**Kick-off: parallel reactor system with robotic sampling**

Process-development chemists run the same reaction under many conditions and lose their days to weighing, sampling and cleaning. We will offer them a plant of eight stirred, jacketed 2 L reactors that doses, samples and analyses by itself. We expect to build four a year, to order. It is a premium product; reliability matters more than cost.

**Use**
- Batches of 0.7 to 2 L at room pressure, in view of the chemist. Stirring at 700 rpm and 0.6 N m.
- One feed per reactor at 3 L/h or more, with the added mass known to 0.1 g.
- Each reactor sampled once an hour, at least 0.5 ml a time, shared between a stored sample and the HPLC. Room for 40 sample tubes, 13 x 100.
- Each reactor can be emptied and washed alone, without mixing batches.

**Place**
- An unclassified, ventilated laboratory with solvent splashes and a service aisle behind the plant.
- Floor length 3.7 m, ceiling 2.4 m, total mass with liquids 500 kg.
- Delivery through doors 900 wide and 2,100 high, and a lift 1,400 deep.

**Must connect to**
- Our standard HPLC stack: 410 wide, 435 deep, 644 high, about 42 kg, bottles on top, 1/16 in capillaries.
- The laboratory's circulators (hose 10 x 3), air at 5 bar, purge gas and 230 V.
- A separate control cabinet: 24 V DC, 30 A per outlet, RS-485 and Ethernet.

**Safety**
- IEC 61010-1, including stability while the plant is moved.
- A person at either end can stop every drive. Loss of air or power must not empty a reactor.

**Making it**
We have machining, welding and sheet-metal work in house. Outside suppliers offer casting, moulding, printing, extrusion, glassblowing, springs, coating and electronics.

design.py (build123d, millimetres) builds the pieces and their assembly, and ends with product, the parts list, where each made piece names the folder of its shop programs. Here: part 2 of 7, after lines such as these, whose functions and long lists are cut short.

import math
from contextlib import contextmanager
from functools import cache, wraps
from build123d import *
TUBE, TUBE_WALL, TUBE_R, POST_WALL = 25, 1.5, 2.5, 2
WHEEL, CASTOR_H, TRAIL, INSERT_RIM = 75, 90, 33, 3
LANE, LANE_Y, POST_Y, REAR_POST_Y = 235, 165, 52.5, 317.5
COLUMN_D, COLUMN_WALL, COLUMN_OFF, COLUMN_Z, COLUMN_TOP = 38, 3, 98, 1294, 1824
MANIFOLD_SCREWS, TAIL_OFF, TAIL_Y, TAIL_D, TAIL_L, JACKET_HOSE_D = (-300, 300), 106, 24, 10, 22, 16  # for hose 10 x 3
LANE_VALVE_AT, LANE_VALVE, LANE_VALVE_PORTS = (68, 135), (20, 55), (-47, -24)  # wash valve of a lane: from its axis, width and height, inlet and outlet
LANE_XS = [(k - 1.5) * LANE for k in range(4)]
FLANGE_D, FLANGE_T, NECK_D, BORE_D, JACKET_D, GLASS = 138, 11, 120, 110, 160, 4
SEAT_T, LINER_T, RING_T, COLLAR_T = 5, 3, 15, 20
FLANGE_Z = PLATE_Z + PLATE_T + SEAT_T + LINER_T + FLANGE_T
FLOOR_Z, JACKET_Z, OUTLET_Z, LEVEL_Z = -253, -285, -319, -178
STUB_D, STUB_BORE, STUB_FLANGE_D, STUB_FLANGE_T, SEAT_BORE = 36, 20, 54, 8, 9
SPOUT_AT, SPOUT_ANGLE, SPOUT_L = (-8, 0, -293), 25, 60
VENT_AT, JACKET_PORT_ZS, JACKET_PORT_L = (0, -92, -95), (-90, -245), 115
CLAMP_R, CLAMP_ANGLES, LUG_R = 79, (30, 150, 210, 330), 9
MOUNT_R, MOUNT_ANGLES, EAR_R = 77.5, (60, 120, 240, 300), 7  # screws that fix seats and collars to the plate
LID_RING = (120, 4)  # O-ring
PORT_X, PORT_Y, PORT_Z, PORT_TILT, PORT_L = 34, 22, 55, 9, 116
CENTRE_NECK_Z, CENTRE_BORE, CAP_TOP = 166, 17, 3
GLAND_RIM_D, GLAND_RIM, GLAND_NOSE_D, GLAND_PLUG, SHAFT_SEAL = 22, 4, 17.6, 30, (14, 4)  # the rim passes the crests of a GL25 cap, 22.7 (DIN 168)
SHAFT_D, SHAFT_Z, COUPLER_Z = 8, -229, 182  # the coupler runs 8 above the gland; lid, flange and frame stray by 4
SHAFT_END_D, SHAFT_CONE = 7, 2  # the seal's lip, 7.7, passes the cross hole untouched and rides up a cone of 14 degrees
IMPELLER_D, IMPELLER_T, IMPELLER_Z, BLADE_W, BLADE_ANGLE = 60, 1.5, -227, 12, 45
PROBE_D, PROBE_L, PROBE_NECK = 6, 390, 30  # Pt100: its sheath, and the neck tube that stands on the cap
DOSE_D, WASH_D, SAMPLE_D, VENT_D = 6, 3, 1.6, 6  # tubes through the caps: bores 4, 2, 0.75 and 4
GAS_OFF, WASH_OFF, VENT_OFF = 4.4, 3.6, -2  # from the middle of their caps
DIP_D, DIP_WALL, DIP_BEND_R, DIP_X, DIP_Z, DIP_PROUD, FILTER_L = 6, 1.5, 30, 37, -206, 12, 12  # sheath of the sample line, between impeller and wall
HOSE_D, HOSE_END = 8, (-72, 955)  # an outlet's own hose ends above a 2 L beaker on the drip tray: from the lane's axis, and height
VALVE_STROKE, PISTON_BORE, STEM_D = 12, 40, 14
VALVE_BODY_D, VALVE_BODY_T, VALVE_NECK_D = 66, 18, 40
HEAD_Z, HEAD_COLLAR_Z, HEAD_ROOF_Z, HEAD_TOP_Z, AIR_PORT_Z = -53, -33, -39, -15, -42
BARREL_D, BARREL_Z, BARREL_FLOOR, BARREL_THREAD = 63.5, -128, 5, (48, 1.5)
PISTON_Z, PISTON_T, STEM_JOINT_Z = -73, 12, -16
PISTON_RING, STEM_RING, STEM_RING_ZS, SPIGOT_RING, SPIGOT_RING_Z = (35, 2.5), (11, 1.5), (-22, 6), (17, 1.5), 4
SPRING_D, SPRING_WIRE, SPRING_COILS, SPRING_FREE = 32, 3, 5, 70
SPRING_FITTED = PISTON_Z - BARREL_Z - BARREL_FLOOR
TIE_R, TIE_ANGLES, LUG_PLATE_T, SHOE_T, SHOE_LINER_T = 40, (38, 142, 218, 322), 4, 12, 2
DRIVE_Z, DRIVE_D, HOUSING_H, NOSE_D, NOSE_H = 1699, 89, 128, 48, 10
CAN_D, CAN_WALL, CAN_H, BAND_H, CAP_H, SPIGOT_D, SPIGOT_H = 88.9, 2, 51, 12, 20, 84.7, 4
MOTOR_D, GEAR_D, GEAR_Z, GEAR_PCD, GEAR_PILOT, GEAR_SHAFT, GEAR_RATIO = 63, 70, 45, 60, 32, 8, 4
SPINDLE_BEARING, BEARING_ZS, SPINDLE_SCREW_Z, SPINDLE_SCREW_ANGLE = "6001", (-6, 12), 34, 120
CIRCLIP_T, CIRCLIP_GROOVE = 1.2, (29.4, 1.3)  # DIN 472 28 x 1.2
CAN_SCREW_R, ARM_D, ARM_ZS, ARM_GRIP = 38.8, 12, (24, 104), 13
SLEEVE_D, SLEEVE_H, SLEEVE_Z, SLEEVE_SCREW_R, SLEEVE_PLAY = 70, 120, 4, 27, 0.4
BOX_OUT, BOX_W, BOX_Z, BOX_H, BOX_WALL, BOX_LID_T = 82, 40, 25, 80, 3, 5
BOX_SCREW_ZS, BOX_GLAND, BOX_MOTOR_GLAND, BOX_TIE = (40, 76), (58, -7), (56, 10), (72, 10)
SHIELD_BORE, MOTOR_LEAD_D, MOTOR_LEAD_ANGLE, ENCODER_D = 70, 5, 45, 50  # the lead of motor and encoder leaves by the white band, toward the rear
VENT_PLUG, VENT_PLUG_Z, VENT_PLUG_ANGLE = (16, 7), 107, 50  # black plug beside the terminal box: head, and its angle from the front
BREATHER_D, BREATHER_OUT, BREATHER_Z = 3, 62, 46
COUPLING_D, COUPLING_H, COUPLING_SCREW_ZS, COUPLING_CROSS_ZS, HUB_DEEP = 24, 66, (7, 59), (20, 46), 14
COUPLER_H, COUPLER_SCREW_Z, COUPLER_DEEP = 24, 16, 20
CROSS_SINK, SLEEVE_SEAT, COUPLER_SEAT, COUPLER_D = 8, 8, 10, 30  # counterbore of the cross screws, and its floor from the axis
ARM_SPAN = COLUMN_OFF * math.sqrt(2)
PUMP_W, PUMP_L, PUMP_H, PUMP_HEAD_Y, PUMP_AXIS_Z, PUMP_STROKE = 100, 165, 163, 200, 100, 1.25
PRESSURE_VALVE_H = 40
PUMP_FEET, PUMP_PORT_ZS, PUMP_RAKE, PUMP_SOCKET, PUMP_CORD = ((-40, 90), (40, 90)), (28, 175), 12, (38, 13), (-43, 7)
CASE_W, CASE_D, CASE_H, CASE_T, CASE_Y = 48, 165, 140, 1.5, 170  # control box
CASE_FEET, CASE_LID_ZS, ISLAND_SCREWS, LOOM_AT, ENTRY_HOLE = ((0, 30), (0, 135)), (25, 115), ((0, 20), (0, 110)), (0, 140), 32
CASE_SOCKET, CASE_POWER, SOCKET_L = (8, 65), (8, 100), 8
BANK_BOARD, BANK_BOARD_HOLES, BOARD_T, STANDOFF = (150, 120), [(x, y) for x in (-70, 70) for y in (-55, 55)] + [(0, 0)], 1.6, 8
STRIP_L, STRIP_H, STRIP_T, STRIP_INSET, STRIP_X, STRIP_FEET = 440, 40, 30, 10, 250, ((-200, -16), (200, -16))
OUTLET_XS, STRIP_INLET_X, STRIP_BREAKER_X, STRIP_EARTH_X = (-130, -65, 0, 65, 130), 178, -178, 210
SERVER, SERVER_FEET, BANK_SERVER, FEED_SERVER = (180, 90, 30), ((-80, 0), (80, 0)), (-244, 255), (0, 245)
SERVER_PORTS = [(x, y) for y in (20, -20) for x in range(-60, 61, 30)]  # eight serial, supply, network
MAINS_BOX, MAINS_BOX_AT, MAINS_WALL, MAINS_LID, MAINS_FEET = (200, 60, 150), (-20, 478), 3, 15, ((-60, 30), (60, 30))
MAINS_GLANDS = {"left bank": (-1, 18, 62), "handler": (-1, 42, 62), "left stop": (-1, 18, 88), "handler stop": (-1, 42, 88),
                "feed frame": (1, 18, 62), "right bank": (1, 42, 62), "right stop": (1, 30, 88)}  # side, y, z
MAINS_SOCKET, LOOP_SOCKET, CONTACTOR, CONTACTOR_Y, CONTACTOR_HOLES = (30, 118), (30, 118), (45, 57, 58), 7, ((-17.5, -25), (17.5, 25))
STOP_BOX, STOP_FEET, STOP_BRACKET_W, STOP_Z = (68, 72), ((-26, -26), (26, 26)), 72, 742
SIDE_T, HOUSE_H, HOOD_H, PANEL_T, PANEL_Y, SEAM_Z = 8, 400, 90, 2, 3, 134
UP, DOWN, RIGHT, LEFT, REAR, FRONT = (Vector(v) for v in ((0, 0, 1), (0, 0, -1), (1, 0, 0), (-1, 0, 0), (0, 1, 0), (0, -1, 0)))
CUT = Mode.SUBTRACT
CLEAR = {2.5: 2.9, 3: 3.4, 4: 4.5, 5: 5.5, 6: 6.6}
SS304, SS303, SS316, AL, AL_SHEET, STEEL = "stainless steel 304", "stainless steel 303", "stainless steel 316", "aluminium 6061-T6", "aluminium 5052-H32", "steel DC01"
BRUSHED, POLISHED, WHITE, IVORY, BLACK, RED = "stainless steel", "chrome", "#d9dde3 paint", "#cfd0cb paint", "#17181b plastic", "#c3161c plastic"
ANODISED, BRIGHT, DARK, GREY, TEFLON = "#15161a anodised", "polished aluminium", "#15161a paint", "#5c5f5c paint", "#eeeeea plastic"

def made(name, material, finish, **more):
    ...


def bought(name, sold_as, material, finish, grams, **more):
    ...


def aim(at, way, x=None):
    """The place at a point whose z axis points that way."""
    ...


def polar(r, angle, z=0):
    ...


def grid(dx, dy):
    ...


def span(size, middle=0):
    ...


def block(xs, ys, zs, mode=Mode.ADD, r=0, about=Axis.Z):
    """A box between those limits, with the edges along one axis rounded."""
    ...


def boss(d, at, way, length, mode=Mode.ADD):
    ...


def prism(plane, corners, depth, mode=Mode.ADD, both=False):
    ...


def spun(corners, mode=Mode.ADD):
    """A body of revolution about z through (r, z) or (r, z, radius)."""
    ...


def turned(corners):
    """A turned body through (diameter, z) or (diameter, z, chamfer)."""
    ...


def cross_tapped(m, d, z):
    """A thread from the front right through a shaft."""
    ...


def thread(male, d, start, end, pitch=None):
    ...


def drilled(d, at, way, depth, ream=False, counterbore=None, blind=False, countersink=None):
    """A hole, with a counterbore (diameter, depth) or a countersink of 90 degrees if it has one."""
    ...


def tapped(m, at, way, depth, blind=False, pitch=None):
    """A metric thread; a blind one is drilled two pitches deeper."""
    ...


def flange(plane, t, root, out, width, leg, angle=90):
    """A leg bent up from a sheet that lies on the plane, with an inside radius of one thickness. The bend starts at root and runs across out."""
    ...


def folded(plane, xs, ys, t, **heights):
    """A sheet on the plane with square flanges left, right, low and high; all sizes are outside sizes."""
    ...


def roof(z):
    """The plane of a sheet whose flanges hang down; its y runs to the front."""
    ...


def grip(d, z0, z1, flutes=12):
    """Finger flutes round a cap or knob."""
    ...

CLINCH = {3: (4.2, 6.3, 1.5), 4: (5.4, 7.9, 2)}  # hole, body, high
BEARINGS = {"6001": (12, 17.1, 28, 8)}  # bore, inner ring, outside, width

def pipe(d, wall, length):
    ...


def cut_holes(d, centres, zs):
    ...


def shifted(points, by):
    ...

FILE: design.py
def castor(name, colour):
    """Braked twin-wheel castor; its stem stands on the origin and the wheels trail toward +x."""
    sold_as, hub = f"twin-wheel castor 75, M10 x 15, brake, 75 kg, {name.lower()} hood", (TRAIL, 0, WHEEL / 2)

    @bought(f"{name} castor hood", sold_as, "PA6", colour, 140)
    def make_hood():
        with BuildPart() as part:
            boss(WHEEL + 14, Vector(hub) + FRONT * 27 + UP * 3, REAR, 54)
            block((-40, 120), (-40, 40), (-10, 20), CUT)
            boss(TUBE + 3, (0, 0, 20), UP, CASTOR_H - 20)
            for side in (FRONT, REAR):
                boss(WHEEL + 3, Vector(hub) + side * 9.5, side, 30, CUT)
            boss(10, Vector(hub) + FRONT * 24, REAR, 48)
            prism(Plane.XZ, [(TRAIL + 40, 52), (TRAIL + 50, 55), (TRAIL + 60, 72), (TRAIL + 52, 76), (TRAIL + 45, 64), (TRAIL + 36, 62)], 9, both=True)
            boss(10, (0, 0, CASTOR_H), UP, 15)
            thread(True, 10, (0, 0, CASTOR_H), (0, 0, CASTOR_H + 15))
        return part.part

    @bought(f"{name} castor wheels", sold_as, "PA6", "#2b2e38 plastic", 160)
    def make_wheels():
        with BuildPart() as wheel:
            spun([(5, 10), (WHEEL / 2, 10, 2), (WHEEL / 2, 29, 3), (WHEEL / 2 - 7, 29), (WHEEL / 2 - 8, 31), (0, 33), (0, 24), (5, 24)])
        with BuildPart() as part:
            with Locations(aim(hub, FRONT), aim(hub, REAR)):
                add(wheel.part)
        return part.part
    return make_hood, make_wheels


WHITE_CASTOR, BLACK_CASTOR = castor("White", "#d6d6c8 plastic"), castor("Black", BLACK)


def hose_tail(root, way):
    """Three barbs for a hose of the tail's bore."""
    with Locations(*[aim(Vector(root) + way * TAIL_L * k / 3, way) for k in range(3)]):
        Cone(TAIL_D / 2 + 0.5, TAIL_D / 2, TAIL_L / 3, align=(Align.CENTER, Align.CENTER, Align.MIN))


@bought("Jacket manifold", f"jacket connection rail, four pairs of hose tails {TAIL_D} with valved quick couplings for the circulators, stainless", SS316, BRUSHED, 1500)
def make_jacket_manifold():
    with BuildPart() as part:
        block(span(4 * LANE + TUBE), (0, 30), span(22), r=1, about=Axis.X)
        for x, side in ((x, side) for x in LANE_XS for side in (-1, 1)):
            hose_tail((x + side * TAIL_OFF, TAIL_Y, 11), UP)
            boss(16, (x + side * 20, 30, 0), REAR, 18)
        for x in MANIFOLD_SCREWS:
            boss(CLEAR[5], (x, 0, 0), REAR, 30, CUT)
    return part.part


@bought("Lane wash valve", "2/2 isolation valve 24 V 2 W, orifice 3, PTFE diaphragm, stud M5", "PTFE", TEFLON, 55)
def make_lane_wash_valve():
    wide, high = LANE_VALVE
    with BuildPart() as part:
        block(span(wide), span(wide), (-high, 0), r=2)
        boss(5, (0, 0, 0), UP, 10)
        thread(True, 5, (0, 0, 0), (0, 0, 10))
        for z in LANE_VALVE_PORTS:
            boss(10, (0, 0, z), REAR, wide / 2 + 2)
    return part.part


@bought("Socket strip", "socket strip 230 V 10 A, IP44: five outlets with flaps at 65 pitch, 30 mA residual-current breaker, fused inlet, earth terminals", "aluminium", BLACK, 560)
def make_socket_strip():
    face, middle = -3, -STRIP_H / 2
    with BuildPart() as part:  # its top lies on z = 0, and the sockets' mouths on y = 0
        block(span(STRIP_L), (-STRIP_T, face), (-STRIP_H, 0), r=3, about=Axis.X)
        for d, xs in ((STRIP_H - 7, OUTLET_XS), (26, [STRIP_INLET_X]), (8, span(2 * STRIP_EARTH_X))):
            for x in xs:
                boss(d, (x, face, middle), REAR, -face)
        block(span(36, STRIP_BREAKER_X), (face, 0), span(24, middle), r=2, about=Axis.Y)  # the breaker's test and reset buttons
        for x, y in STRIP_FEET:
            tapped(4, (x, y, 0), DOWN, 7)
    return part.part


@bought("Serial server", "serial device server, eight ports RS-232 or RS-485 to Ethernet, 12 V 3 W", "steel", BLACK, 480)
def make_serial_server():
    with BuildPart() as part:
        block(span(SERVER[0]), span(SERVER[1]), (0, SERVER[2] - 3), r=3)
        for x, y in SERVER_PORTS:
            block(span(16, x), span(14, y), (SERVER[2] - 3, SERVER[2]))
        for x, y in SERVER_FEET:
            tapped(4, (x, y, 0), UP, 7)
    return part.part


# ================================================================ contactor box and stop buttons
MAINS_MID = MAINS_BOX[2] / 2
MAINS_CORNERS = shifted(grid(MAINS_BOX[0] - 16, MAINS_BOX[2] - 16), (0, MAINS_MID))


def mains_shell(ys, room):
    wide, _, high = MAINS_BOX
    block(span(wide), ys, (0, high), r=6, about=Axis.Y)
    block(span(wide - 2 * MAINS_WALL), room, span(high - 2 * MAINS_WALL, MAINS_MID), CUT, r=3, about=Axis.Y)
    for x, z in MAINS_CORNERS:
        boss(12, (x, ys[0], z), REAR, ys[1] - ys[0])


@bought("Mains box", "enclosure base 200 x 150 x 60, IP65, with brass inserts, drilled to order", "PC", "#c9cbcc plastic", 330)
def make_mains_box():
    wide, deep, _ = MAINS_BOX
    with BuildPart() as part:
        mains_shell((0, deep), (MAINS_WALL, deep))
        for x, z in MAINS_CORNERS:
            tapped(4, (x, deep, z), FRONT, 12)
        for x, z in shifted(CONTACTOR_HOLES, (0, MAINS_MID)):
            boss(10, (x, 0, z), REAR, CONTACTOR_Y)
            tapped(4, (x, CONTACTOR_Y, z), FRONT, CONTACTOR_Y - 1)
        for x, y in MAINS_FEET:
            boss(10, (x, y, 0), UP, 9)
            tapped(4, (x, y, 0), UP, 7)
        for side, y, z in MAINS_GLANDS.values():
            tapped(12, (side * wide / 2, y, z), LEFT * side, MAINS_WALL, pitch=1.5)
        boss(20.2, (wide / 2, *MAINS_SOCKET), LEFT, MAINS_WALL, CUT)
        boss(16.2, (-wide / 2, *LOOP_SOCKET), RIGHT, MAINS_WALL, CUT)
    return part.part


@bought("Mains box lid", "enclosure lid 200 x 150 x 15, IP65, with its gasket", "PC", "#c9cbcc plastic", 150)
def make_mains_box_lid():
    with BuildPart() as part:
        mains_shell((0, MAINS_LID), (0, MAINS_LID - MAINS_WALL))
        for x, z in MAINS_CORNERS:
            boss(CLEAR[4], (x, 0, z), REAR, MAINS_LID, CUT)
    return part.part


@bought("Contactor", "mini contactor, four poles 230 V 9 A and a mirror contact, coil 24 V DC 3 W, shrouded terminals, earth block", "PA6", "#8a8d90 plastic", 230)
def make_contactor():
    wide, deep, high = CONTACTOR
    with BuildPart() as part:
        block(span(wide), (0, 5), span(high))
        block(span(wide), (5, deep), span(high - 20), r=2, about=Axis.Y)
        for x, z in CONTACTOR_HOLES:
            boss(CLEAR[4], (x, 0, z), REAR, 5, CUT)
    return part.part


@bought("Stop box", "surface housing 68 x 68 x 72 for one 22.3 button, open base with two inserts M4", "PC", "#e6c416 plastic", 70)
def make_stop_box():
    wide, high = STOP_BOX
    with BuildPart() as part:
        block(span(wide), span(wide), (0, high), r=6)
        block(span(wide - 6), span(wide - 6), (0, high - PANEL_T), CUT, r=3)
        boss(22.3, (0, 0, high), DOWN, PANEL_T, CUT)
        for x, y in STOP_FEET:
            boss(12, (x, y, 0), UP, high)
            tapped(4, (x, y, 0), UP, 12)
    return part.part


STOP_BUTTON, STOP_BLOCK = "emergency stop for a 22.3 hole, mushroom 40, latching, two NC blocks of 24 V 6 A", (38, 20, 47)


@bought("Stop button", STOP_BUTTON, "PA6", RED, 28)
def make_stop_button():
    with BuildPart() as part:
        spun([(0, -13), (11, -13), (11, 0), (14.75, 0), (14.75, 11, 1.2), (9, 11), (9, 20), (20, 20, 1.5), (20, 39, 9.5), (0, 39)])
        thread(True, 22, (0, 0, 0), (0, 0, -13), 1.5)
    return part.part


@bought("Stop button ring", STOP_BUTTON, "PA6", BLACK, 4)
def make_stop_button_ring():
    with BuildPart() as part:
        boss(29, (0, 0, -PANEL_T), DOWN, 6)
        tapped(22, (0, 0, -PANEL_T), DOWN, 6, pitch=1.5)
        grip(29, -PANEL_T - 6, -PANEL_T)
    return part.part


@bought("Stop button contacts", STOP_BUTTON, "PA6", "#8a8d90 plastic", 28)
def make_stop_button_contacts():
    with BuildPart() as part:
        block(span(29.5), span(29.5), (-19, -13), r=2)
        block(span(STOP_BLOCK[0]), span(STOP_BLOCK[1]), (-STOP_BLOCK[2], -19))
    return part.part


# ================================================================ control box of a bank
CASE_FLANGES = dict(left=CASE_W, right=CASE_W, low=CASE_W, high=CASE_W)
CASE_BOARD_AT = (CASE_D / 2, CASE_H / 2)
LOOM_LEADS = [(polar(4.2, 45 + 90 * k), 5) for k in range(4)] + [(polar(11, 28 * k), 3) for k in (0, -4, -3, -2, -1, 1, 2, 3, 4)]  # four stirrers; valve island, four Pt100, four wash valves
CASE_LID_X, ISLAND_INLET = CASE_W / 2 - 8, (15, 65, 6)
CASE_NUTS = ([((x, y, CASE_T), UP) for x, y in CASE_FEET] + [((x, y, CASE_H - CASE_T), DOWN) for x, y in ISLAND_SCREWS]
             + [((CASE_LID_X, y, z), way) for y, way in ((CASE_T, REAR), (CASE_D - CASE_T, FRONT)) for z in CASE_LID_ZS])


@made("Control case", STEEL, DARK)
def make_control_case():
    with BuildPart() as part:
        folded(Plane.YZ.offset(-CASE_W / 2), (0, CASE_D), (0, CASE_H), CASE_T, **CASE_FLANGES)
        for y, z in shifted(BANK_BOARD_HOLES, CASE_BOARD_AT):
            boss(4.2, (-CASE_W / 2, y, z), RIGHT, CASE_T, CUT)
        boss(ENTRY_HOLE, (*LOOM_AT, CASE_H), DOWN, CASE_T, CUT)
        boss(16.2, (*CASE_SOCKET, 0), UP, CASE_T, CUT)
        boss(20.2, (*CASE_POWER, 0), UP, CASE_T, CUT)
        for seat, way in CASE_NUTS:
            boss(CLINCH[3][0], seat, -way, CASE_T, CUT)
    return part.part


@made("Control lid", STEEL, DARK)
def make_control_lid():
    ends = (-CASE_T - 0.2, CASE_D + CASE_T + 0.2)
    with BuildPart() as part:
        folded(Plane((CASE_W / 2 + 2 * CASE_T, 0, 0), x_dir=UP, z_dir=LEFT), (0.5, CASE_H), ends, CASE_T, low=17, high=17)
        for z in CASE_LID_ZS:
            boss(CLEAR[3], (CASE_LID_X, ends[0], z), REAR, ends[1] - ends[0], CUT)
    return part.part


def board(size, holes):
    block(span(size[0]), span(size[1]), (0, BOARD_T))
    cut_holes(3.2, holes, (0, BOARD_T))


@made("Bank board", "FR4", "green")
def make_bank_board():
    with BuildPart() as part:
        board(BANK_BOARD, BANK_BOARD_HOLES)
    return part.part


@bought("Valve island", "valve island, four 3/2 pilot valves 24 V 1 W, M5 ports", "aluminium", BLACK, 210)
def make_valve_island():
    with BuildPart() as part:
        block(span(30), (14, 116), (0, 12), r=2)
        for k in range(4):
            block(span(28), span(14, 38 + 18 * k), (12, 26), r=1.5)
        cut_holes(CLEAR[3], ISLAND_SCREWS, (0, 12))
        tapped(5, ISLAND_INLET, LEFT, 6)  # air, 5 bar
    return part.part


# ================================================================ reactor
SPOUT_WAY = Vector(-math.cos(math.radians(SPOUT_ANGLE)), 0, -math.sin(math.radians(SPOUT_ANGLE)))
DISH = [(0, FLOOR_Z), (BORE_D / 2, FLOOR_Z + 4, 28)]
SEAT_Z = FLOOR_Z - 5
GL = {14: (20, 17, 2.5), 18: (24, 19, 3), 25: (33, 21, 3.5)}  # DIN 168 glass threads: cap across, cap high, pitch


def port(side, row):
    """Root and direction of a side neck of the lid."""
    lean = polar(1, 90 - side * PORT_TILT)
    return Vector(side * PORT_X, row * PORT_Y, PORT_Z), Vector(lean.X, 0, lean.Y)


PORTS = [(side, row) for side in (-1, 1) for row in (-1, 1)]


def glass_thread(size, mouth, way):
    thread(True, size, mouth, Vector(mouth) - Vector(way) * 11, GL[size][2])


@bought("Vessel", "jacketed reaction vessel 2 L, DN100 flat flange, bottom outlet, hose tails 10", "glass", "clear", 2600)
def make_vessel():
    neck, jacket, stub, inside = NECK_D / 2, JACKET_D / 2, STUB_D / 2, BORE_D / 2 + GLASS
    groove = sum(LID_RING) / 2
    with BuildPart() as part:
        spun([(BORE_D / 2, 0), (groove - 2.7, 0), (groove - 2.7, -3.1), (groove + 2.7, -3.1), (groove + 2.7, 0), (FLANGE_D / 2, 0), (FLANGE_D / 2, -FLANGE_T), (neck, -FLANGE_T),
              (neck, -50), (jacket, -54, 14), (jacket, JACKET_Z + 4, 28), (stub, JACKET_Z), (stub, OUTLET_Z + STUB_FLANGE_T), (STUB_FLANGE_D / 2, OUTLET_Z + STUB_FLANGE_T), (STUB_FLANGE_D / 2, OUTLET_Z),
              (STUB_BORE / 2, OUTLET_Z), (STUB_BORE / 2, SEAT_Z - (STUB_BORE - SEAT_BORE) / 2), (SEAT_BORE / 2, SEAT_Z), (SEAT_BORE / 2, FLOOR_Z), DISH[1]])
        spun([(inside, -56), (jacket - GLASS, -58, 10), (jacket - GLASS, JACKET_Z + 8, 24), (stub, JACKET_Z + GLASS), (stub, FLOOR_Z - GLASS), (inside, FLOOR_Z, 31)], CUT)
        mouth = Vector(SPOUT_AT) + SPOUT_WAY * SPOUT_L
        boss(14, mouth, -SPOUT_WAY, SPOUT_L - 7)
        boss(8.5, mouth, -SPOUT_WAY, SPOUT_L + 3, CUT)
        glass_thread(14, mouth, SPOUT_WAY)
        boss(14, VENT_AT, REAR, -VENT_AT[1] - jacket + 2)
        boss(8, VENT_AT, REAR, -VENT_AT[1] - jacket + 8, CUT)
        thread(True, 14, VENT_AT, Vector(VENT_AT) + REAR * 8, GL[14][2])
        for z in JACKET_PORT_ZS:  # jacket ports with hose tails
            root = Vector(0, JACKET_PORT_L - TAIL_L, z)
            boss(18, root, FRONT, root.Y - jacket + 3)
            hose_tail(root, REAR)
            boss(7, (0, JACKET_PORT_L, z), FRONT, JACKET_PORT_L - jacket + 8, CUT)
    return part.part


@bought("Lid", "five-neck reactor lid DN100, GL25 in the middle and four GL18", "glass", "clear", 650)
def make_lid():
    dome = NECK_D / 2 - 2
    with BuildPart() as part:
        spun([(0, 0), (FLANGE_D / 2, 0), (FLANGE_D / 2, FLANGE_T), (dome, FLANGE_T), (dome, 58, 40), (17, 62), (17, 123), (12.5, 129), (12.5, CENTRE_NECK_Z), (0, CENTRE_NECK_Z)])
        with BuildPart(mode=Mode.PRIVATE) as neck:
            spun([(0, -28), (13.5, -28), (13.5, 62), (15, 64), (15, 70), (9, 82), (9, PORT_L), (0, PORT_L)])
        with Locations(*[aim(*port(*p)) for p in PORTS]):
            add(neck.part)
        spun([(0, 0), (dome - GLASS, 0), (dome - GLASS, 54, 36), (13.5, 58), (13.5, 121), (CENTRE_BORE / 2, 128), (CENTRE_BORE / 2, CENTRE_NECK_Z), (0, CENTRE_NECK_Z)], CUT)
        with BuildPart(mode=Mode.PRIVATE) as bore:
            spun([(0, -34), (10.5, -34), (10.5, 69), (5.5, 81), (5.5, PORT_L), (0, PORT_L)])
        with Locations(*[aim(*port(*p)) for p in PORTS]):
            add(bore.part, mode=CUT)
        glass_thread(25, (0, 0, CENTRE_NECK_Z), UP)
        for root, way in (port(*p) for p in PORTS):
            glass_thread(18, root + way * PORT_L, way)
    return part.part


def screw_cap(name, size, holes, finish=RED, across=None, high=None, fitting="with PTFE-faced seal"):
    """A cap on a glass thread; z = 0 is the inside of its top. Each hole is (diameter, distance from the middle)."""
    d, h = across or GL[size][0], high or GL[size][1]
    bored = "bored " + " and ".join(str(hole) for hole, _ in holes) if holes else "closed"

    @bought(name, f"screw cap GL{size}, {bored}, {fitting}", "PBT-GF30", finish, round(d * d * h / 1800))
    def make_cap():
        with BuildPart() as part:
            spun([(0, 0), (size / 2, 0), (size / 2, CAP_TOP - h), (d / 2, CAP_TOP - h), (d / 2, CAP_TOP, 2), (0, CAP_TOP)])
            grip(d, CAP_TOP - h, 0, 10)
            for hole, off in holes:
                boss(hole, (off, 0, 0), UP, CAP_TOP, CUT)
            thread(False, size, (0, 0, 0), (0, 0, CAP_TOP - h), GL[size][2])
        return part.part
    return make_cap


FERRULE = "with PTFE ferrule"
make_feed_cap, make_probe_cap = screw_cap("Feed cap", 18, [(DOSE_D, 0)], fitting=FERRULE), screw_cap("Probe cap", 18, [(PROBE_D, 0)], BLACK, 31, fitting=FERRULE)
make_wash_cap = screw_cap("Wash cap", 18, [(WASH_D, WASH_OFF), (VENT_D, VENT_OFF)], fitting=f"{FERRULE}s")  # the vent has no valve, so the glass stays at the room's pressure
make_sample_cap = screw_cap("Sample cap", 18, [(DIP_D, 0), (SAMPLE_D, GAS_OFF)], fitting=f"{FERRULE}s and a check valve for the purge gas")
make_gland_cap, make_outlet_cap = screw_cap("Gland cap", 25, [(18, 0)]), screw_cap("Outlet cap", 14, [(HOSE_D, 0)], fitting=FERRULE)
make_vent_cap = screw_cap("Vent cap", 14, [], across=18, high=11)  # bleeds the jacket


@bought("Temperature probe", f"Pt100 probe {PROBE_D} x {PROBE_L}, four wires, PTFE-coated, with neck tube 8 x {PROBE_NECK} and handle", SS316, BRUSHED, 85)
def make_temperature_probe():
    with BuildPart() as part:  # z = 0 at the root of the lid's neck; pushed home, the tip is 35 deep in the batch and 11 above the impeller
        top = PORT_L + CAP_TOP
        spun([(0, top - PROBE_L), (PROBE_D / 2, top - PROBE_L + 2), (PROBE_D / 2, top), (4, top), (4, top + PROBE_NECK), (6, top + PROBE_NECK), (6, top + 95), (3, top + 112), (0, top + 112)])
    return part.part


# The dip tube's top, knee and foot, for a neck on the right at y = 0
DIP_WAY = [port(1, 0)[0] + port(1, 0)[1] * along for along in (PORT_L + CAP_TOP + DIP_PROUD, (DIP_X - PORT_X) / math.sin(math.radians(PORT_TILT)))] + [Vector(DIP_X, 0, DIP_Z)]


@made("Dip tube", SS316, POLISHED)
def make_dip_tube():
    top, knee, foot = DIP_WAY
    with BuildPart() as part:  # the sample line runs inside it; a swirl of 1.5 m/s in a full vessel bends it by 2
        with BuildLine() as path:
            FilletPolyline(foot, knee, top, radius=DIP_BEND_R)
        with BuildSketch(Plane(foot)) as section:
            Circle(DIP_D / 2)
            Circle(DIP_D / 2 - DIP_WALL, mode=CUT)
        sweep(section.sketch, path.line)
        tapped(4, foot, UP, 8, blind=True)
    return part.part


@bought("Dip filter", f"inlet filter {DIP_D} x {FILTER_L}, sintered stainless, 10 um, stub M4 with PTFE ferrule for {SAMPLE_D} tube", SS316, BRUSHED, 2)
def make_dip_filter():
    with BuildPart() as part:  # its tip is 40 under the batch's level, near the wall, and 6 above the impeller's plane
        spun([(0, -FILTER_L), (DIP_D / 2, -FILTER_L, 1), (DIP_D / 2, 0), (2, 0), (2, 6), (SAMPLE_D / 2, 6), (SAMPLE_D / 2, 2 - FILTER_L), (0, 2 - FILTER_L)])
        thread(True, 4, (0, 0, 0), (0, 0, 6))
    return part.part


def liquid(name, colour, grams, shape):
    @bought(name, "dyed water", "water", f"{colour} plastic", grams, prop=True)
    def make_liquid():
        with BuildPart() as part:
            shape()
        return part.part
    return make_liquid


def batch():
    spun([*DISH, (BORE_D / 2, LEVEL_Z), (0, LEVEL_Z)])
    boss(IMPELLER_D + 10, (0, 0, FLOOR_Z), UP, IMPELLER_Z + 4 - FLOOR_Z, CUT)  # room for the impeller
    boss(SHAFT_D + 2, (0, 0, IMPELLER_Z), UP, 60, CUT)
    block(span(28), span(12, PORT_Y), (IMPELLER_Z, LEVEL_Z), CUT)
    cut_holes(DIP_D + 2, [(side * DIP_X, -PORT_Y) for side in (-1, 1)], (DIP_Z - FILTER_L - 1, LEVEL_Z))

COLOURS = {"green": "#1f9a24", "dark green": "#14602c", "orange": "#ee7414", "blue": "#1878b4", "red": "#e81408"}
BATCHES = {c: liquid(f"Batch {c}", COLOURS[c], 640, batch) for c in ("dark green", "orange", "blue", "green")}


HALVES = ((0, REAR), (180, FRONT))


def half_ring(inside, outside, t, lugs=True, ears=False):
    """Half a clamp ring on the rear side of the vessel, with a lug for each of its screws."""
    with BuildSketch(mode=Mode.PRIVATE) as face:
        Circle(outside / 2)
        if lugs:
            with Locations(*[polar(CLAMP_R, a) for a in CLAMP_ANGLES[:2]]):
                Circle(LUG_R)
        if ears:
            with Locations(*[polar(MOUNT_R, a) for a in MOUNT_ANGLES[:2]]):
                Circle(EAR_R)
        Circle(inside / 2, mode=CUT)
        with Locations((0, 0.5)):
            Rectangle(2 * outside, outside, align=(Align.CENTER, Align.MAX), mode=CUT)
    extrude(face.sketch, t)


@made("Vessel seat", SS304, POLISHED)
def make_vessel_seat():
    with BuildPart() as part:
        half_ring(NECK_D + 2, FLANGE_D + 12, SEAT_T, ears=True)
        for angle in CLAMP_ANGLES[:2]:
            drilled(CLEAR[6], polar(CLAMP_R, angle, SEAT_T), DOWN, SEAT_T)
        for angle in MOUNT_ANGLES[:2]:
            drilled(CLEAR[5], polar(MOUNT_R, angle, SEAT_T), DOWN, SEAT_T)
    return part.part


@made("Support collar", SS304, POLISHED)
def make_support_collar():
    with BuildPart() as part:
        half_ring(NECK_D + 3, FLANGE_D + 26, COLLAR_T)
        for angle in CLAMP_ANGLES[:2]:
            tapped(6, polar(CLAMP_R, angle, COLLAR_T), DOWN, COLLAR_T)
        for angle in MOUNT_ANGLES[:2]:
            tapped(5, polar(MOUNT_R, angle, COLLAR_T), DOWN, 13, blind=True)
    return part.part


@made("Lid clamp", SS304, POLISHED)
def make_lid_clamp():
    with BuildPart() as part:
        half_ring(NECK_D, FLANGE_D + 12, RING_T)
        for angle in CLAMP_ANGLES[:2]:
            drilled(CLEAR[6], polar(CLAMP_R, angle, RING_T), DOWN, RING_T)
    return part.part


@made("Flange liner", "silicone", "#d8d5c8 plastic")
def make_flange_liner():
    with BuildPart() as part:  # keeps the steel off the glass, above the lid's flange and under the vessel's
        half_ring(NECK_D, FLANGE_D, LINER_T, lugs=False)
    return part.part


@bought("Clamp screw", "knurled thumb screw M6 x 65, high head 22, stainless", SS303, BRUSHED, 38)
def make_clamp_screw():
    with BuildPart() as part:
        spun([(0, -65), (3, -65), (3, 0), (6, 0), (6, 13), (11, 13), (11, 19, 1), (0, 19)])
        thread(True, 6, (0, 0, -35), (0, 0, -65))
    return part.part


@made("Stirrer shaft", SS316, POLISHED)
def make_stirrer_shaft():
    step, top = COUPLER_Z - SHAFT_Z, COUPLER_Z + COUPLER_DEEP - SHAFT_Z
    with BuildPart() as part:
        turned([(0, 0), (SHAFT_D, 0), (SHAFT_D, step - SHAFT_CONE), (SHAFT_END_D - 0.03, step), (SHAFT_END_D - 0.03, top, 0.5), (0, top)])
        cross_tapped(4, SHAFT_END_D, step + COUPLER_SCREW_Z)
    return part.part


@made("Impeller", SS316, BRUSHED)
def make_impeller():
    tip, arm, root = IMPELLER_D / 2, 4, 12
    with BuildPart() as part:  # four blades folded down from a cross
        with BuildSketch(roof(0)):
            Rectangle(IMPELLER_D, 2 * arm)
            Rectangle(2 * arm, IMPELLER_D)
            Circle(9)
            Circle(SHAFT_D / 2 + 0.1, mode=CUT)
        extrude(amount=IMPELLER_T)
        for x, y in ((1, 0), (0, 1), (-1, 0), (0, -1)):
            middle = (tip + root + 8) / 2
            flange(roof(0), IMPELLER_T, (x * middle - y * arm, y * middle + x * arm), (-y, x), tip - root - 8, BLADE_W, BLADE_ANGLE)
    return part.part


@made("Stirrer gland", "PTFE", TEFLON)
def make_stirrer_gland():
    bore, plug, (seal, high) = SHAFT_D + 0.1, CENTRE_BORE - 0.2, SHAFT_SEAL
    with BuildPart() as part:  # z = 0 on the neck's mouth
        turned([(bore, -GLAND_PLUG, 1), (plug, -GLAND_PLUG, 1), (plug, 0), (GLAND_RIM_D, 0), (GLAND_RIM_D, GLAND_RIM), (GLAND_NOSE_D, GLAND_RIM), (GLAND_NOSE_D, GLAND_RIM + high, 0.3),
                (seal, GLAND_RIM + high, 0.3), (seal, GLAND_RIM), (bore, GLAND_RIM)])
    return part.part


@bought("Shaft seal", "rotary shaft seal 8 x 14 x 4, FFKM", "rubber FFKM", "black rubber", 1)
def make_shaft_seal():
    with BuildPart() as part:
        spun([(5.5, 0), (7.05, 0), (7.05, 4), (4.6, 4), (SHAFT_D / 2 - 0.15, 1.5), (4.5, 1), (5.5, 3)])
    return part.part


@made("Coupler", "acetal (POM)", BLACK)
def make_coupler():
    spigot = BEARINGS[SPINDLE_BEARING][0] - 0.05
    with BuildPart() as part:
        turned([(SHAFT_END_D, 0, 0.5), (26, 0, 0.5), (26, 6), (19, 6), (19, 11), (COUPLER_D, 11, 0.5), (COUPLER_D, COUPLER_H, 0.5), (spigot, COUPLER_H), (spigot, COUPLER_H + HUB_DEEP, 1), (0, COUPLER_H + HUB_DEEP), (0, COUPLER_DEEP + 0.5), (SHAFT_END_D, COUPLER_DEEP + 0.5)])
        drilled(CLEAR[4], (0, -COUPLER_D / 2, COUPLER_SCREW_Z), REAR, (COUPLER_D - SHAFT_END_D) / 2 + 1, counterbore=(CROSS_SINK, COUPLER_D / 2 - COUPLER_SEAT))
        cross_tapped(4, spigot, COUPLER_H + COUPLING_SCREW_ZS[0])
    return part.part


# ================================================================ outlet valve
STEM = STEM_D - 0.06
STEM_GROOVE, PISTON_GROOVE, SPIGOT_GROOVE = (STEM_D - 1.6 * STEM_RING[1], 2.1), (PISTON_BORE - 1.6 * PISTON_RING[1], 3.4), (STUB_BORE - 1.6 * SPIGOT_RING[1], 2.1)  # diameter, width


def ring_groove(d, groove, z):
    return [(d, z - groove[1] / 2), (groove[0], z - groove[1] / 2), (groove[0], z + groove[1] / 2), (d, z + groove[1] / 2)]


@made("Valve body", "PTFE", "#b9bdbd plastic")
def make_valve_body():
    with BuildPart() as part:
        turned([(STEM_D, HEAD_TOP_Z, 0.5), (VALVE_NECK_D + 0.1, HEAD_TOP_Z), (VALVE_NECK_D + 0.1, -VALVE_BODY_T, 0.5), (VALVE_BODY_D, -VALVE_BODY_T, 2), (VALVE_BODY_D, 0, 1), (STUB_BORE - 0.2, 0),
                *ring_groove(STUB_BORE - 0.2, SPIGOT_GROOVE, SPIGOT_RING_Z), (STUB_BORE - 0.2, 10, 0.5), (STEM_D, 10, 0.5)])
    return part.part


@made("Actuator head", SS303, POLISHED)
def make_actuator_head():
    major, pitch = BARREL_THREAD
    with BuildPart() as part:
        turned([(major, HEAD_Z, 0.5), (VALVE_BODY_D, HEAD_Z, 0.5), (VALVE_BODY_D, HEAD_COLLAR_Z, 1), (VALVE_NECK_D, HEAD_COLLAR_Z), (VALVE_NECK_D, HEAD_TOP_Z, 0.5), (STEM_D, HEAD_TOP_Z, 0.5),
                (STEM_D, HEAD_ROOF_Z, 0.8), (major, HEAD_ROOF_Z)])
        thread(False, major, (0, 0, HEAD_Z), (0, 0, HEAD_Z + 10), pitch)
        tapped(5, (VALVE_BODY_D / 2, 0, AIR_PORT_Z), LEFT, 10)
    return part.part


@made("Actuator barrel", AL, "aluminium")
def make_actuator_barrel():
    (major, pitch), shoulder, floor = BARREL_THREAD, HEAD_Z - LUG_PLATE_T, BARREL_Z + BARREL_FLOOR
    with BuildPart() as part:  # the thread is made up with sealant; the hole in the floor vents the spring's room
        turned([(6, BARREL_Z), (BARREL_D, BARREL_Z, 1), (BARREL_D, shoulder, 0.5), (major, shoulder), (major, HEAD_Z + 8, 1), (PISTON_BORE, HEAD_Z + 8, 1), (PISTON_BORE, floor), (6, floor)])
        thread(True, major, (0, 0, HEAD_Z + 8), (0, 0, HEAD_Z - 1), pitch)
    return part.part


@made("Piston", AL, "aluminium")
def make_piston():
    d, tail = PISTON_BORE - 0.1, BARREL_Z + BARREL_FLOOR + VALVE_STROKE
    with BuildPart() as part:  # its tail guides the spring and ends the stroke
        turned([(0, tail), (22, tail, 1), (22, PISTON_Z), (d, PISTON_Z, 0.5), *ring_groove(d, PISTON_GROOVE, PISTON_Z + PISTON_T / 2), (d, PISTON_Z + PISTON_T, 0.5), (STEM, PISTON_Z + PISTON_T),
                *ring_groove(STEM, STEM_GROOVE, STEM_RING_ZS[0]), (STEM, STEM_JOINT_Z, 0.5), (4.6, STEM_JOINT_Z), (4.6, STEM_JOINT_Z + 2), (6, STEM_JOINT_Z + 2),
                (6, STEM_JOINT_Z + 12, 0.7), (0, STEM_JOINT_Z + 12)])
        thread(True, 6, (0, 0, STEM_JOINT_Z + 12), (0, 0, STEM_JOINT_Z + 2))
    return part.part


@made("Plunger", "PTFE", TEFLON)
def make_plunger():
    seat, tip, nose = SEAT_Z - OUTLET_Z, FLOOR_Z - OUTLET_Z, SEAT_BORE - 0.4
    with BuildPart() as part:  # its cone shuts the glass seat, with the tip flush with the vessel's floor
        turned([(0, STEM_JOINT_Z), (STEM, STEM_JOINT_Z, 0.5), *ring_groove(STEM, STEM_GROOVE, STEM_RING_ZS[1]), (STEM, seat - (STEM - SEAT_BORE) / 2), (nose, seat + 0.2), (nose, tip, 0.5), (0, tip)])
        tapped(6, (0, 0, STEM_JOINT_Z), UP, 14, blind=True)
    return part.part


@made("Valve spring", SS304, BRUSHED)
def make_valve_spring():
    with BuildPart() as part:
        pipe(SPRING_D, SPRING_WIRE, SPRING_FITTED)
    return part.part


def lug_ring(across, t):
    with BuildSketch(mode=Mode.PRIVATE) as face:
        Circle(across / 2)
        for angle in TIE_ANGLES:
            with Locations(Location(polar(TIE_R - 5, angle), angle)):
                SlotCenterToCenter(10, 12)
    extrude(face.sketch, t)


def shoe_gap(t):
    boss(STUB_D + 1, (0, 0, 0), UP, t, CUT)
    block((-VALVE_BODY_D, 0), span(STUB_D + 1), (0, t), CUT)


@made("Lug plate", SS304, BRUSHED)
def make_lug_plate():
    with BuildPart() as part:
        lug_ring(VALVE_BODY_D, LUG_PLATE_T)
        cut_holes(BARREL_THREAD[0] + 0.4, [(0, 0)], (0, LUG_PLATE_T))
        cut_holes(CLEAR[4], [tuple(polar(TIE_R, a))[:2] for a in TIE_ANGLES], (0, LUG_PLATE_T))
    return part.part


@made("Valve shoe", SS304, POLISHED)
def make_valve_shoe():
    with BuildPart() as part:
        lug_ring(VALVE_BODY_D + 4, SHOE_T)
        shoe_gap(SHOE_T)
        for angle in TIE_ANGLES:
            tapped(4, polar(TIE_R, angle), UP, SHOE_T)
    return part.part


@made("Shoe liner", "silicone", "#d8d5c8 plastic")
def make_shoe_liner():
    with BuildPart() as part:
        boss(STUB_FLANGE_D, (0, 0, 0), UP, SHOE_LINER_T)
        shoe_gap(SHOE_LINER_T)
    return part.part


@bought("Air fitting", "push-in fitting M5 for 4 mm tube", "brass", BLACK, 4)
def make_air_fitting():
    with BuildPart() as part:
        spun([(1.2, -4), (2.5, -4), (2.5, 0), (4.5, 0), (4.5, 10), (3.5, 10), (3.5, 12), (4.5, 12), (4.5, 13), (2.1, 13), (2.1, 2), (1.2, 2)])
        thread(True, 5, (0, 0, 0), (0, 0, -4))
    return part.part


# ================================================================ stirrer drive
GEARMOTOR = f"planetary gear motor 24 V 80 W, {GEAR_RATIO}:1, 800 rpm, 0.7 N m, with encoder and one lead at its rear end"
GEAR_SCREW_SEAT = GEAR_Z - 32


def vent_way(hand):
    return polar(1, 270 - hand * VENT_PLUG_ANGLE)


@bought("Vent plug", "pressure-equalising plug M12 x 1.5, nylon, with PTFE membrane", "PA6", BLACK, 2)
def make_vent_plug():
    across, high = VENT_PLUG
    with BuildPart() as part:
        spun([(0, -6), (6, -6), (6, 0), (across / 2, 0), (across / 2, high, 1.5), (0, high)])
        grip(across, 1, high, 6)
        thread(True, 12, (0, 0, 0), (0, 0, -6), 1.5)
    return part.part


def drive_housing(hand):
    """hand is 1 where the column stands to the right and the terminal box to the left."""
    outer, width = BEARINGS[SPINDLE_BEARING][2] + 0.02, BEARINGS[SPINDLE_BEARING][3]  # the outer rings slide in, between shoulder and circlip
    top, arms, box = HOUSING_H + SPIGOT_H, 90 - 45 * hand, 90 + 90 * hand
    turned([(outer, -NOSE_H, 0.5), (NOSE_D, -NOSE_H, 1), (NOSE_D, 0), (DRIVE_D, 0, 1.5), (DRIVE_D, HOUSING_H), (SPIGOT_D, HOUSING_H), (SPIGOT_D, top, 0.5), (GEAR_D + 1, top, 0.5), (GEAR_D + 1, GEAR_Z),
            (GEAR_PILOT + 0.05, GEAR_Z, 0.5), (GEAR_PILOT + 0.05, GEAR_Z - 3), (outer - 4, GEAR_Z - 3), (outer - 4, BEARING_ZS[1] + width), (outer, BEARING_ZS[1] + width),
            *reversed(ring_groove(outer, CIRCLIP_GROOVE, BEARING_ZS[0] - CIRCLIP_GROOVE[1] / 2))])
    for angle in range(0, 360, 90):
        drilled(CLEAR[4], polar(GEAR_PCD / 2, angle), UP, GEAR_Z, counterbore=(8, GEAR_SCREW_SEAT))
    for angle in (90, 270):
        tapped(4, polar(CAN_SCREW_R, angle, top), DOWN, 13, blind=True)
    tapped(8, polar(DRIVE_D / 2, arms, ARM_ZS[0]), -polar(1, arms), 12, blind=True)
    tapped(8, polar(DRIVE_D / 2, arms, ARM_ZS[1]), -polar(1, arms), 10)
    tapped(4, polar(DRIVE_D / 2, box, BOX_SCREW_ZS[0]), -polar(1, box), 8, blind=True)
    tapped(4, polar(DRIVE_D / 2, box, BOX_SCREW_ZS[1]), -polar(1, box), 10)
    tapped(12, vent_way(hand) * DRIVE_D / 2 + UP * VENT_PLUG_Z, -vent_way(hand), (DRIVE_D - GEAR_D) / 2 + 0.5, pitch=1.5)
    drilled(6, polar(DRIVE_D / 2, SPINDLE_SCREW_ANGLE, SPINDLE_SCREW_Z), -polar(1, SPINDLE_SCREW_ANGLE), (DRIVE_D - outer + 5) / 2)  # for the key of the spindle's set screw


@made("Left drive housing", AL, WHITE)
def make_left_drive_housing():
    with BuildPart() as part:
        drive_housing(1)
    return part.part


@made("Right drive housing", AL, WHITE)
def make_right_drive_housing():
    with BuildPart() as part:
        drive_housing(-1)
    return part.part


@bought("Stirrer motor", GEARMOTOR, "steel", BLACK, 1550)
def make_stirrer_motor():
    with BuildPart() as part:
        spun([(GEAR_SHAFT / 2 + 0.05, -2), (GEAR_PILOT / 2, -2), (GEAR_PILOT / 2, 0), (GEAR_D / 2, 0), (GEAR_D / 2, 40), (MOTOR_D / 2, 40), (MOTOR_D / 2, 135), (ENCODER_D / 2, 135), (ENCODER_D / 2, 153, 2), (0, 153), (0, 20.1), (GEAR_SHAFT / 2 + 0.05, 20.1)])
        for angle in range(0, 360, 90):
            tapped(4, polar(GEAR_PCD / 2, angle), UP, 10)
    return part.part


@bought("Stirrer motor shaft", GEARMOTOR, "steel", "ground steel", 15)
def make_stirrer_motor_shaft():
    with BuildPart() as part:
        boss(GEAR_SHAFT, (0, 0, -20), UP, 40)
        block(span(GEAR_SHAFT), (GEAR_SHAFT / 2 - 1, GEAR_SHAFT), (-20, -4), CUT)
    return part.part


@made("Bearing spacer", AL, "aluminium")
def make_bearing_spacer():
    _, _, outer, width = BEARINGS[SPINDLE_BEARING]
    high = BEARING_ZS[1] - BEARING_ZS[0] - width
    with BuildPart() as part:
        turned([(outer - 4, 0), (outer - 0.1, 0, 0.3), (outer - 0.1, high, 0.3), (outer - 4, high)])
    return part.part


@made("Inner spacer", AL, "aluminium")
def make_inner_spacer():
    bore, inner, _, width = BEARINGS[SPINDLE_BEARING]
    high = BEARING_ZS[1] - BEARING_ZS[0] - width
    with BuildPart() as part:
        turned([(bore + 0.1, 0, 0.3), (inner - 1, 0), (inner - 1, high), (bore + 0.1, high, 0.3)])
    return part.part


@bought("Circlip", "retaining ring for a bore of 28, 1.2 thick, DIN 472", "spring steel", "blackened spring steel", 2, flexible=True)
def make_circlip():
    r = CIRCLIP_GROOVE[0] / 2
    with BuildPart() as part:
        with BuildSketch():
            Circle(r)
            with Locations((0, -0.5)):
                Circle(r - 2.4, mode=CUT)
            with Locations((-4.7, 3.4 - r), (4.7, 3.4 - r)):
                Circle(2.2)
                Circle(1, mode=CUT)
            Rectangle(5.4, 2 * r, align=(Align.CENTER, Align.MAX), mode=CUT)
        extrude(amount=CIRCLIP_T)
    return part.part


SPINDLE_HEAD, COUPLING_BOTTOM = 22, FLANGE_Z + COUPLER_Z + COUPLER_H - DRIVE_Z
SPINDLE_END = COUPLING_BOTTOM + COUPLING_H - HUB_DEEP


@made("Spindle", SS303, "ground steel")
def make_spindle():
    bore, inner, _, width = BEARINGS[SPINDLE_BEARING]
    (low, high), shoulder, top, seat, end, relief = BEARING_ZS, BEARING_ZS[1] + width, GEAR_Z - 3, bore + 0.01, bore - 0.03, bore - 0.4
    with BuildPart() as part:  # tight only under the two inner rings
        turned([(0, SPINDLE_END), (end, SPINDLE_END, 0.8), (end, low - 1), (seat, low), (seat, low + width), (relief, low + width), (relief, high), (seat, high), (seat, shoulder), (inner - 1, shoulder), (inner - 1, shoulder + 2),
                (SPINDLE_HEAD, shoulder + 2, 0.5), (SPINDLE_HEAD, top, 0.5), (GEAR_SHAFT + 0.03, top, 0.5), (GEAR_SHAFT + 0.03, top - 18), (0, top - 18)])
        tapped(4, polar(SPINDLE_HEAD / 2, SPINDLE_SCREW_ANGLE, SPINDLE_SCREW_Z), -polar(1, SPINDLE_SCREW_ANGLE), 8)
        cross_tapped(4, end, COUPLING_BOTTOM + COUPLING_SCREW_ZS[1])
    return part.part


@bought("Cardan coupling", f"double universal joint {COUPLING_D} x {COUPLING_H}, bores 12, cross-drilled, stainless, 5 N m, 1000 rpm", SS303, POLISHED, 150)
def make_cardan_coupling():
    bore, r, (low, high) = BEARINGS[SPINDLE_BEARING][0] + 0.02, COUPLING_D / 2, COUPLING_CROSS_ZS
    with BuildPart() as part:  # its two crosses keep offset and tilt of the drive off the glass neck; they are drawn straight and fixed
        spun([(0, 0), (r, 0, 1), (r, low - 3, 2), (r - 4, low - 1), (r - 4, low + 1), (r - 1, low + 3, 2), (r - 1, high - 3, 2), (r - 4, high - 1), (r - 4, high + 1), (r, high + 3, 2), (r, COUPLING_H, 1), (0, COUPLING_H)])
        for z in COUPLING_CROSS_ZS:
            boss(7, (0, 1.5 - r, z), REAR, COUPLING_D - 3)
        for z, way in ((0, UP), (COUPLING_H, DOWN)):
            boss(bore, (0, 0, z), way, HUB_DEEP + 0.5, CUT)
        for z in COUPLING_SCREW_ZS:
            drilled(CLEAR[4], (0, -r, z), REAR, 7, counterbore=(CROSS_SINK, r - SLEEVE_SEAT))
    return part.part


@made("Motor can", SS304, POLISHED)
def make_motor_can():
    with BuildPart() as part:
        turned([(CAN_D - 2 * CAN_WALL, 0, 0.3), (CAN_D, 0), (CAN_D, CAN_H), (CAN_D - 2 * CAN_WALL, CAN_H, 0.3)])
    return part.part


@made("End shield", AL, WHITE)
def make_end_shield():
    with BuildPart() as part:  # centres can and cap; turned over for the left bank
        turned([(SHIELD_BORE, -SPIGOT_H, 0.5), (SPIGOT_D, -SPIGOT_H, 0.5), (SPIGOT_D, 0), (DRIVE_D, 0), (DRIVE_D, BAND_H), (SPIGOT_D, BAND_H), (SPIGOT_D, BAND_H + SPIGOT_H, 0.5), (SHIELD_BORE, BAND_H + SPIGOT_H, 0.5)])
        tapped(8, polar(DRIVE_D / 2, MOTOR_LEAD_ANGLE, BAND_H / 2), -polar(1, MOTOR_LEAD_ANGLE), (DRIVE_D - SHIELD_BORE) / 2 + 0.5)
        for angle in (90, 270):
            drilled(CLEAR[4], polar(CAN_SCREW_R, angle, BAND_H + SPIGOT_H), DOWN, BAND_H + 2 * SPIGOT_H)
    return part.part


@made("Motor cap", AL, BRIGHT)
def make_motor_cap():
    with BuildPart() as part:
        turned([(CAN_D - 2 * CAN_WALL, 0, 0.3), (CAN_D, 0), (CAN_D, CAP_H, 1.5), (0, CAP_H), (0, CAP_H - 4), (CAN_D - 2 * CAN_WALL, CAP_H - 4)])
        for angle in (90, 270):
            drilled(CLEAR[4], polar(CAN_SCREW_R, angle, CAP_H), DOWN, 4)
    return part.part


BOX_FLOOR = DRIVE_D / 2 + 4


@made("Terminal box", "PA12", "#d9dde3 plastic")
def make_terminal_box():
    with BuildPart() as part:  # x runs outward from the drive's axis
        block((DRIVE_D / 2 - 10, BOX_OUT), span(BOX_W), (0, BOX_H), r=5)
        boss(DRIVE_D, (0, 0, 0), UP, BOX_H, CUT)
        block((BOX_FLOOR, BOX_OUT - BOX_WALL), span(BOX_W - 2 * BOX_WALL), (0, BOX_H), CUT, r=2)
        for z in BOX_SCREW_ZS:
            boss(CLEAR[4] + 0.2, (0, 0, z - BOX_Z), RIGHT, BOX_FLOOR, CUT)
            boss(8, (BOX_FLOOR, 0, z - BOX_Z), RIGHT, BOX_OUT, CUT)
        boss(BREATHER_D, (BREATHER_OUT, -BOX_W / 2, BREATHER_Z), REAR, BOX_W, CUT)  # through both walls, so that one box serves both banks
    return part.part


def box_lid():
    block((DRIVE_D / 2 + 0.5, BOX_OUT + 3), span(BOX_W + 4), (0, BOX_LID_T), r=6)


@made("Box top", SS304, POLISHED)
def make_box_top():
    with BuildPart() as part:
        box_lid()
        cut_holes(CLEAR[4], [BOX_TIE], (0, BOX_LID_T))
        tapped(12, (*BOX_GLAND, BOX_LID_T), DOWN, BOX_LID_T, pitch=1.5)
        tapped(8, (*BOX_MOTOR_GLAND, BOX_LID_T), DOWN, BOX_LID_T)
    return part.part


@made("Box bottom", SS304, POLISHED)
def make_box_bottom():
    with BuildPart() as part:
        box_lid()
        tapped(4, (*BOX_TIE, BOX_LID_T), DOWN, BOX_LID_T)
    return part.part


@bought("Terminal strip", "terminal strip, 6 poles, 10 A", "PA6", "#e2dfd0 plastic", 16)
def make_terminal_strip():
    low, high = (z - BOX_Z for z in BOX_SCREW_ZS)
    with BuildPart() as part:
        block((0, 3), span(18), (low - 6, high + 6))
        for k in range(6):
            block((3, 13), span(18), span(3.8, (low + high) / 2 + (k - 2.5) * 4.4))
        for z in (low, high):
            boss(CLEAR[4], (0, 0, z), RIGHT, 3, CUT)
    return part.part


ARM_ROD_L = round(ARM_SPAN - DRIVE_D / 2 - SLEEVE_D / 2 + ARM_GRIP)


@made("Arm rod", SS303, POLISHED)
def make_arm_rod():
    with BuildPart() as part:
        turned([(0, -9), (8, -9, 0.8), (8, -2), (6.2, -2), (6.2, 0), (ARM_D - 0.03, 0), (ARM_D - 0.03, ARM_ROD_L, 0.8), (0, ARM_ROD_L)])
        thread(True, 8, (0, 0, -9), (0, 0, -2))
    return part.part


@made("Column sleeve", AL, BRIGHT)
def make_column_sleeve():
    wall, ends = (SLEEVE_D - COLUMN_D) / 2, [z - SLEEVE_Z for z in ARM_ZS]
    with BuildPart() as part:  # the rods enter from +x; the bore clears a tube that is 0.3 over its size
        turned([(COLUMN_D + SLEEVE_PLAY, 0, 1), (SLEEVE_D, 0, 1), (SLEEVE_D, SLEEVE_H, 1), (COLUMN_D + SLEEVE_PLAY, SLEEVE_H, 1)])
        for z in ends:
            drilled(ARM_D, (SLEEVE_D / 2, 0, z), LEFT, wall + 2, ream=True)
        tapped(5, (SLEEVE_SCREW_R, 0, 0), UP, ends[0] - 4)
        tapped(5, (SLEEVE_SCREW_R, 0, SLEEVE_H), DOWN, SLEEVE_H - ends[1] - 4)
        tapped(8, (-SLEEVE_D / 2, 0, SLEEVE_H / 2), RIGHT, wall + 1)
    return part.part


# ================================================================ dosing pumps, balances, glassware, HPLC and valves: bought units
PUMP = "solenoid diaphragm metering pump 230 V 17 W, 4.4 l/h, RS-485, PVDF head with relief valve"
PUMP_FACE = Plane((0, 0, 42), x_dir=RIGHT, z_dir=(0, -math.cos(math.radians(PUMP_RAKE)), math.sin(math.radians(PUMP_RAKE))))


def pad(plane, xs, ys, t, r=0, mode=Mode.ADD):
    prism(plane, [(x, y, r) if r else (x, y) for x, y in ((xs[0], ys[0]), (xs[1], ys[0]), (xs[1], ys[1]), (xs[0], ys[1]))], t, mode)


def buttons(plane, d, centres, t):
    for x, y in centres:
        boss(d, plane.from_local_coords((x, y)), plane.z_dir, t)


def pump_case(name, finish):
    @bought(name, PUMP, "PPE", finish, 2150)
    def make_pump_case():
        half, rake = PUMP_W / 2, math.tan(math.radians(PUMP_RAKE))
        with BuildPart() as part:
            prism(Plane.XZ, [(-half, 0), (half, 0), (half, PUMP_H - 9, 10), (0, PUMP_H + 2, 90), (-half, PUMP_H - 9, 10)], -PUMP_L)
            prism(Plane.YZ, [(0, 42), (rake * 130, 172), (-1, 172), (-1, 42)], half, CUT, both=True)
            prism(Plane.YZ, [(60, 172), (PUMP_L, 138), (PUMP_L, 172)], half, CUT, both=True)
            block(span(PUMP_W + 14), (50, 130), (0, 6), r=6)
            pad(PUMP_FACE, span(PUMP_W - 16), (100, 114), -2, r=4, mode=CUT)  # grip of the keypad's lid
            for side in (-1, 1):  # seam between hood and case
                block(span(1.2, side * half), span(1.2, 44), (8, PUMP_H - 20), CUT)
            boss(20.1, (0, PUMP_L, PUMP_AXIS_Z), FRONT, 60, CUT)
            for x, y in PUMP_FEET:
                tapped(5, (x, y, 0), UP, 12)
        return part.part
    return make_pump_case


@bought("Pump socket panel", PUMP, "PPE", "#e07a14 plastic", 60)
def make_pump_socket_panel():
    with BuildPart() as part:
        pad(Plane.XZ, span(PUMP_W), (2, 42), 7, r=4)
        for side in (-1, 1):
            pad(PUMP_FACE, span(4, side * (PUMP_W / 2 - 2)), (0, 84), 3)
    return part.part


@bought("Pump head and fascia", PUMP, "PVDF", "#111319 plastic", 650)
def make_pump_head():
    with BuildPart() as part:
        prism(Plane.XZ.offset(-PUMP_L), [(-30, 48), (30, 48), (55, 80), (55, 147), (0, 156), (-55, 147), (-55, 80)], -20)
        boss(72, (0, PUMP_L + 20, PUMP_AXIS_Z), REAR, 32)
        boss(18, (0, PUMP_HEAD_Y, PUMP_PORT_ZS[0]), UP, PUMP_PORT_ZS[1] - PUMP_PORT_ZS[0])
        for z in (PUMP_PORT_ZS[0], PUMP_PORT_ZS[1] - 18):
            boss(27, (0, PUMP_HEAD_Y, z), UP, 18)
        boss(7, (0, PUMP_HEAD_Y, 0), UP, 200, CUT)
        boss(44, (0, PUMP_L, PUMP_AXIS_Z), REAR, 4 + PUMP_STROKE, CUT)
        pad(PUMP_FACE, span(PUMP_W - 8), (2, 84), 3)
        for side in (-1, 1):  # lamp windows beside the display
            pad(PUMP_FACE.offset(3), span(18, side * 28), (56, 72), -0.6, r=1.5, mode=CUT)
        pad(PUMP_FACE.offset(3), span(PUMP_W - 12), span(1, 51), -0.6, mode=CUT)
        boss(30, (-23, -7, 20), FRONT, 14)  # stroke knob
    return part.part


@bought("Pump keys", PUMP, "PET", "#d8dade plastic", 15)
def make_pump_keys():
    face = PUMP_FACE.offset(3)
    with BuildPart() as part:
        buttons(face, 13, [(x, y) for x in (-27, 27) for y in (14, 40)], 1)
        buttons(face, 8, [(-27, 27), (27, 27), (-5, 14), (5, 14), (0, 40)], 1)
        buttons(Plane.XZ.offset(7), 9, [(10, 30), (24, 30), (37, 30), (8, 14), (24, 15), PUMP_SOCKET], 4)  # signal sockets
        pad(PUMP_FACE, span(PUMP_W - 14), (87, 98), 2)
    return part.part


@bought("Pump display", PUMP, "glass", "#a9dfae plastic", 1)
def make_pump_display():
    with BuildPart() as part:
        pad(PUMP_FACE.offset(3), span(22), (54, 74), 1)
    return part.part


@bought("Pump armature", PUMP, "steel", "steel", 115)
def make_pump_armature():  # with the diaphragm
    with BuildPart() as part:
        boss(20, (0, PUMP_L, PUMP_AXIS_Z), FRONT, 58)
        boss(42, (0, PUMP_L, PUMP_AXIS_Z), REAR, 4)
    return part.part


@bought("Pump pressure valve", PUMP, "PVDF", "#111319 plastic", 40)
def make_pump_pressure_valve():
    with BuildPart() as part:  # on the wash pump's discharge, so that the header cannot siphon
        spun([(3.5, 0), (11, 0), (11, 22), (14, 22), (14, PRESSURE_VALVE_H, 2), (3.5, PRESSURE_VALVE_H)])
        grip(28, 24, PRESSURE_VALVE_H)
    return part.part


make_pump_case, make_green_pump_case = pump_case("Pump case", "#4a4a46 plastic"), pump_case("Wash pump case", "#8fae84 plastic")
PUMP_PARTS = (make_pump_socket_panel, make_pump_head, make_pump_keys, make_pump_display, make_pump_armature)

SCALE = "precision balance 4200 g x 0.01 g, RS-232, 12 V"
SCALE_FACE = Plane((0, 4, 32), x_dir=RIGHT, z_dir=(0, -32, 81))
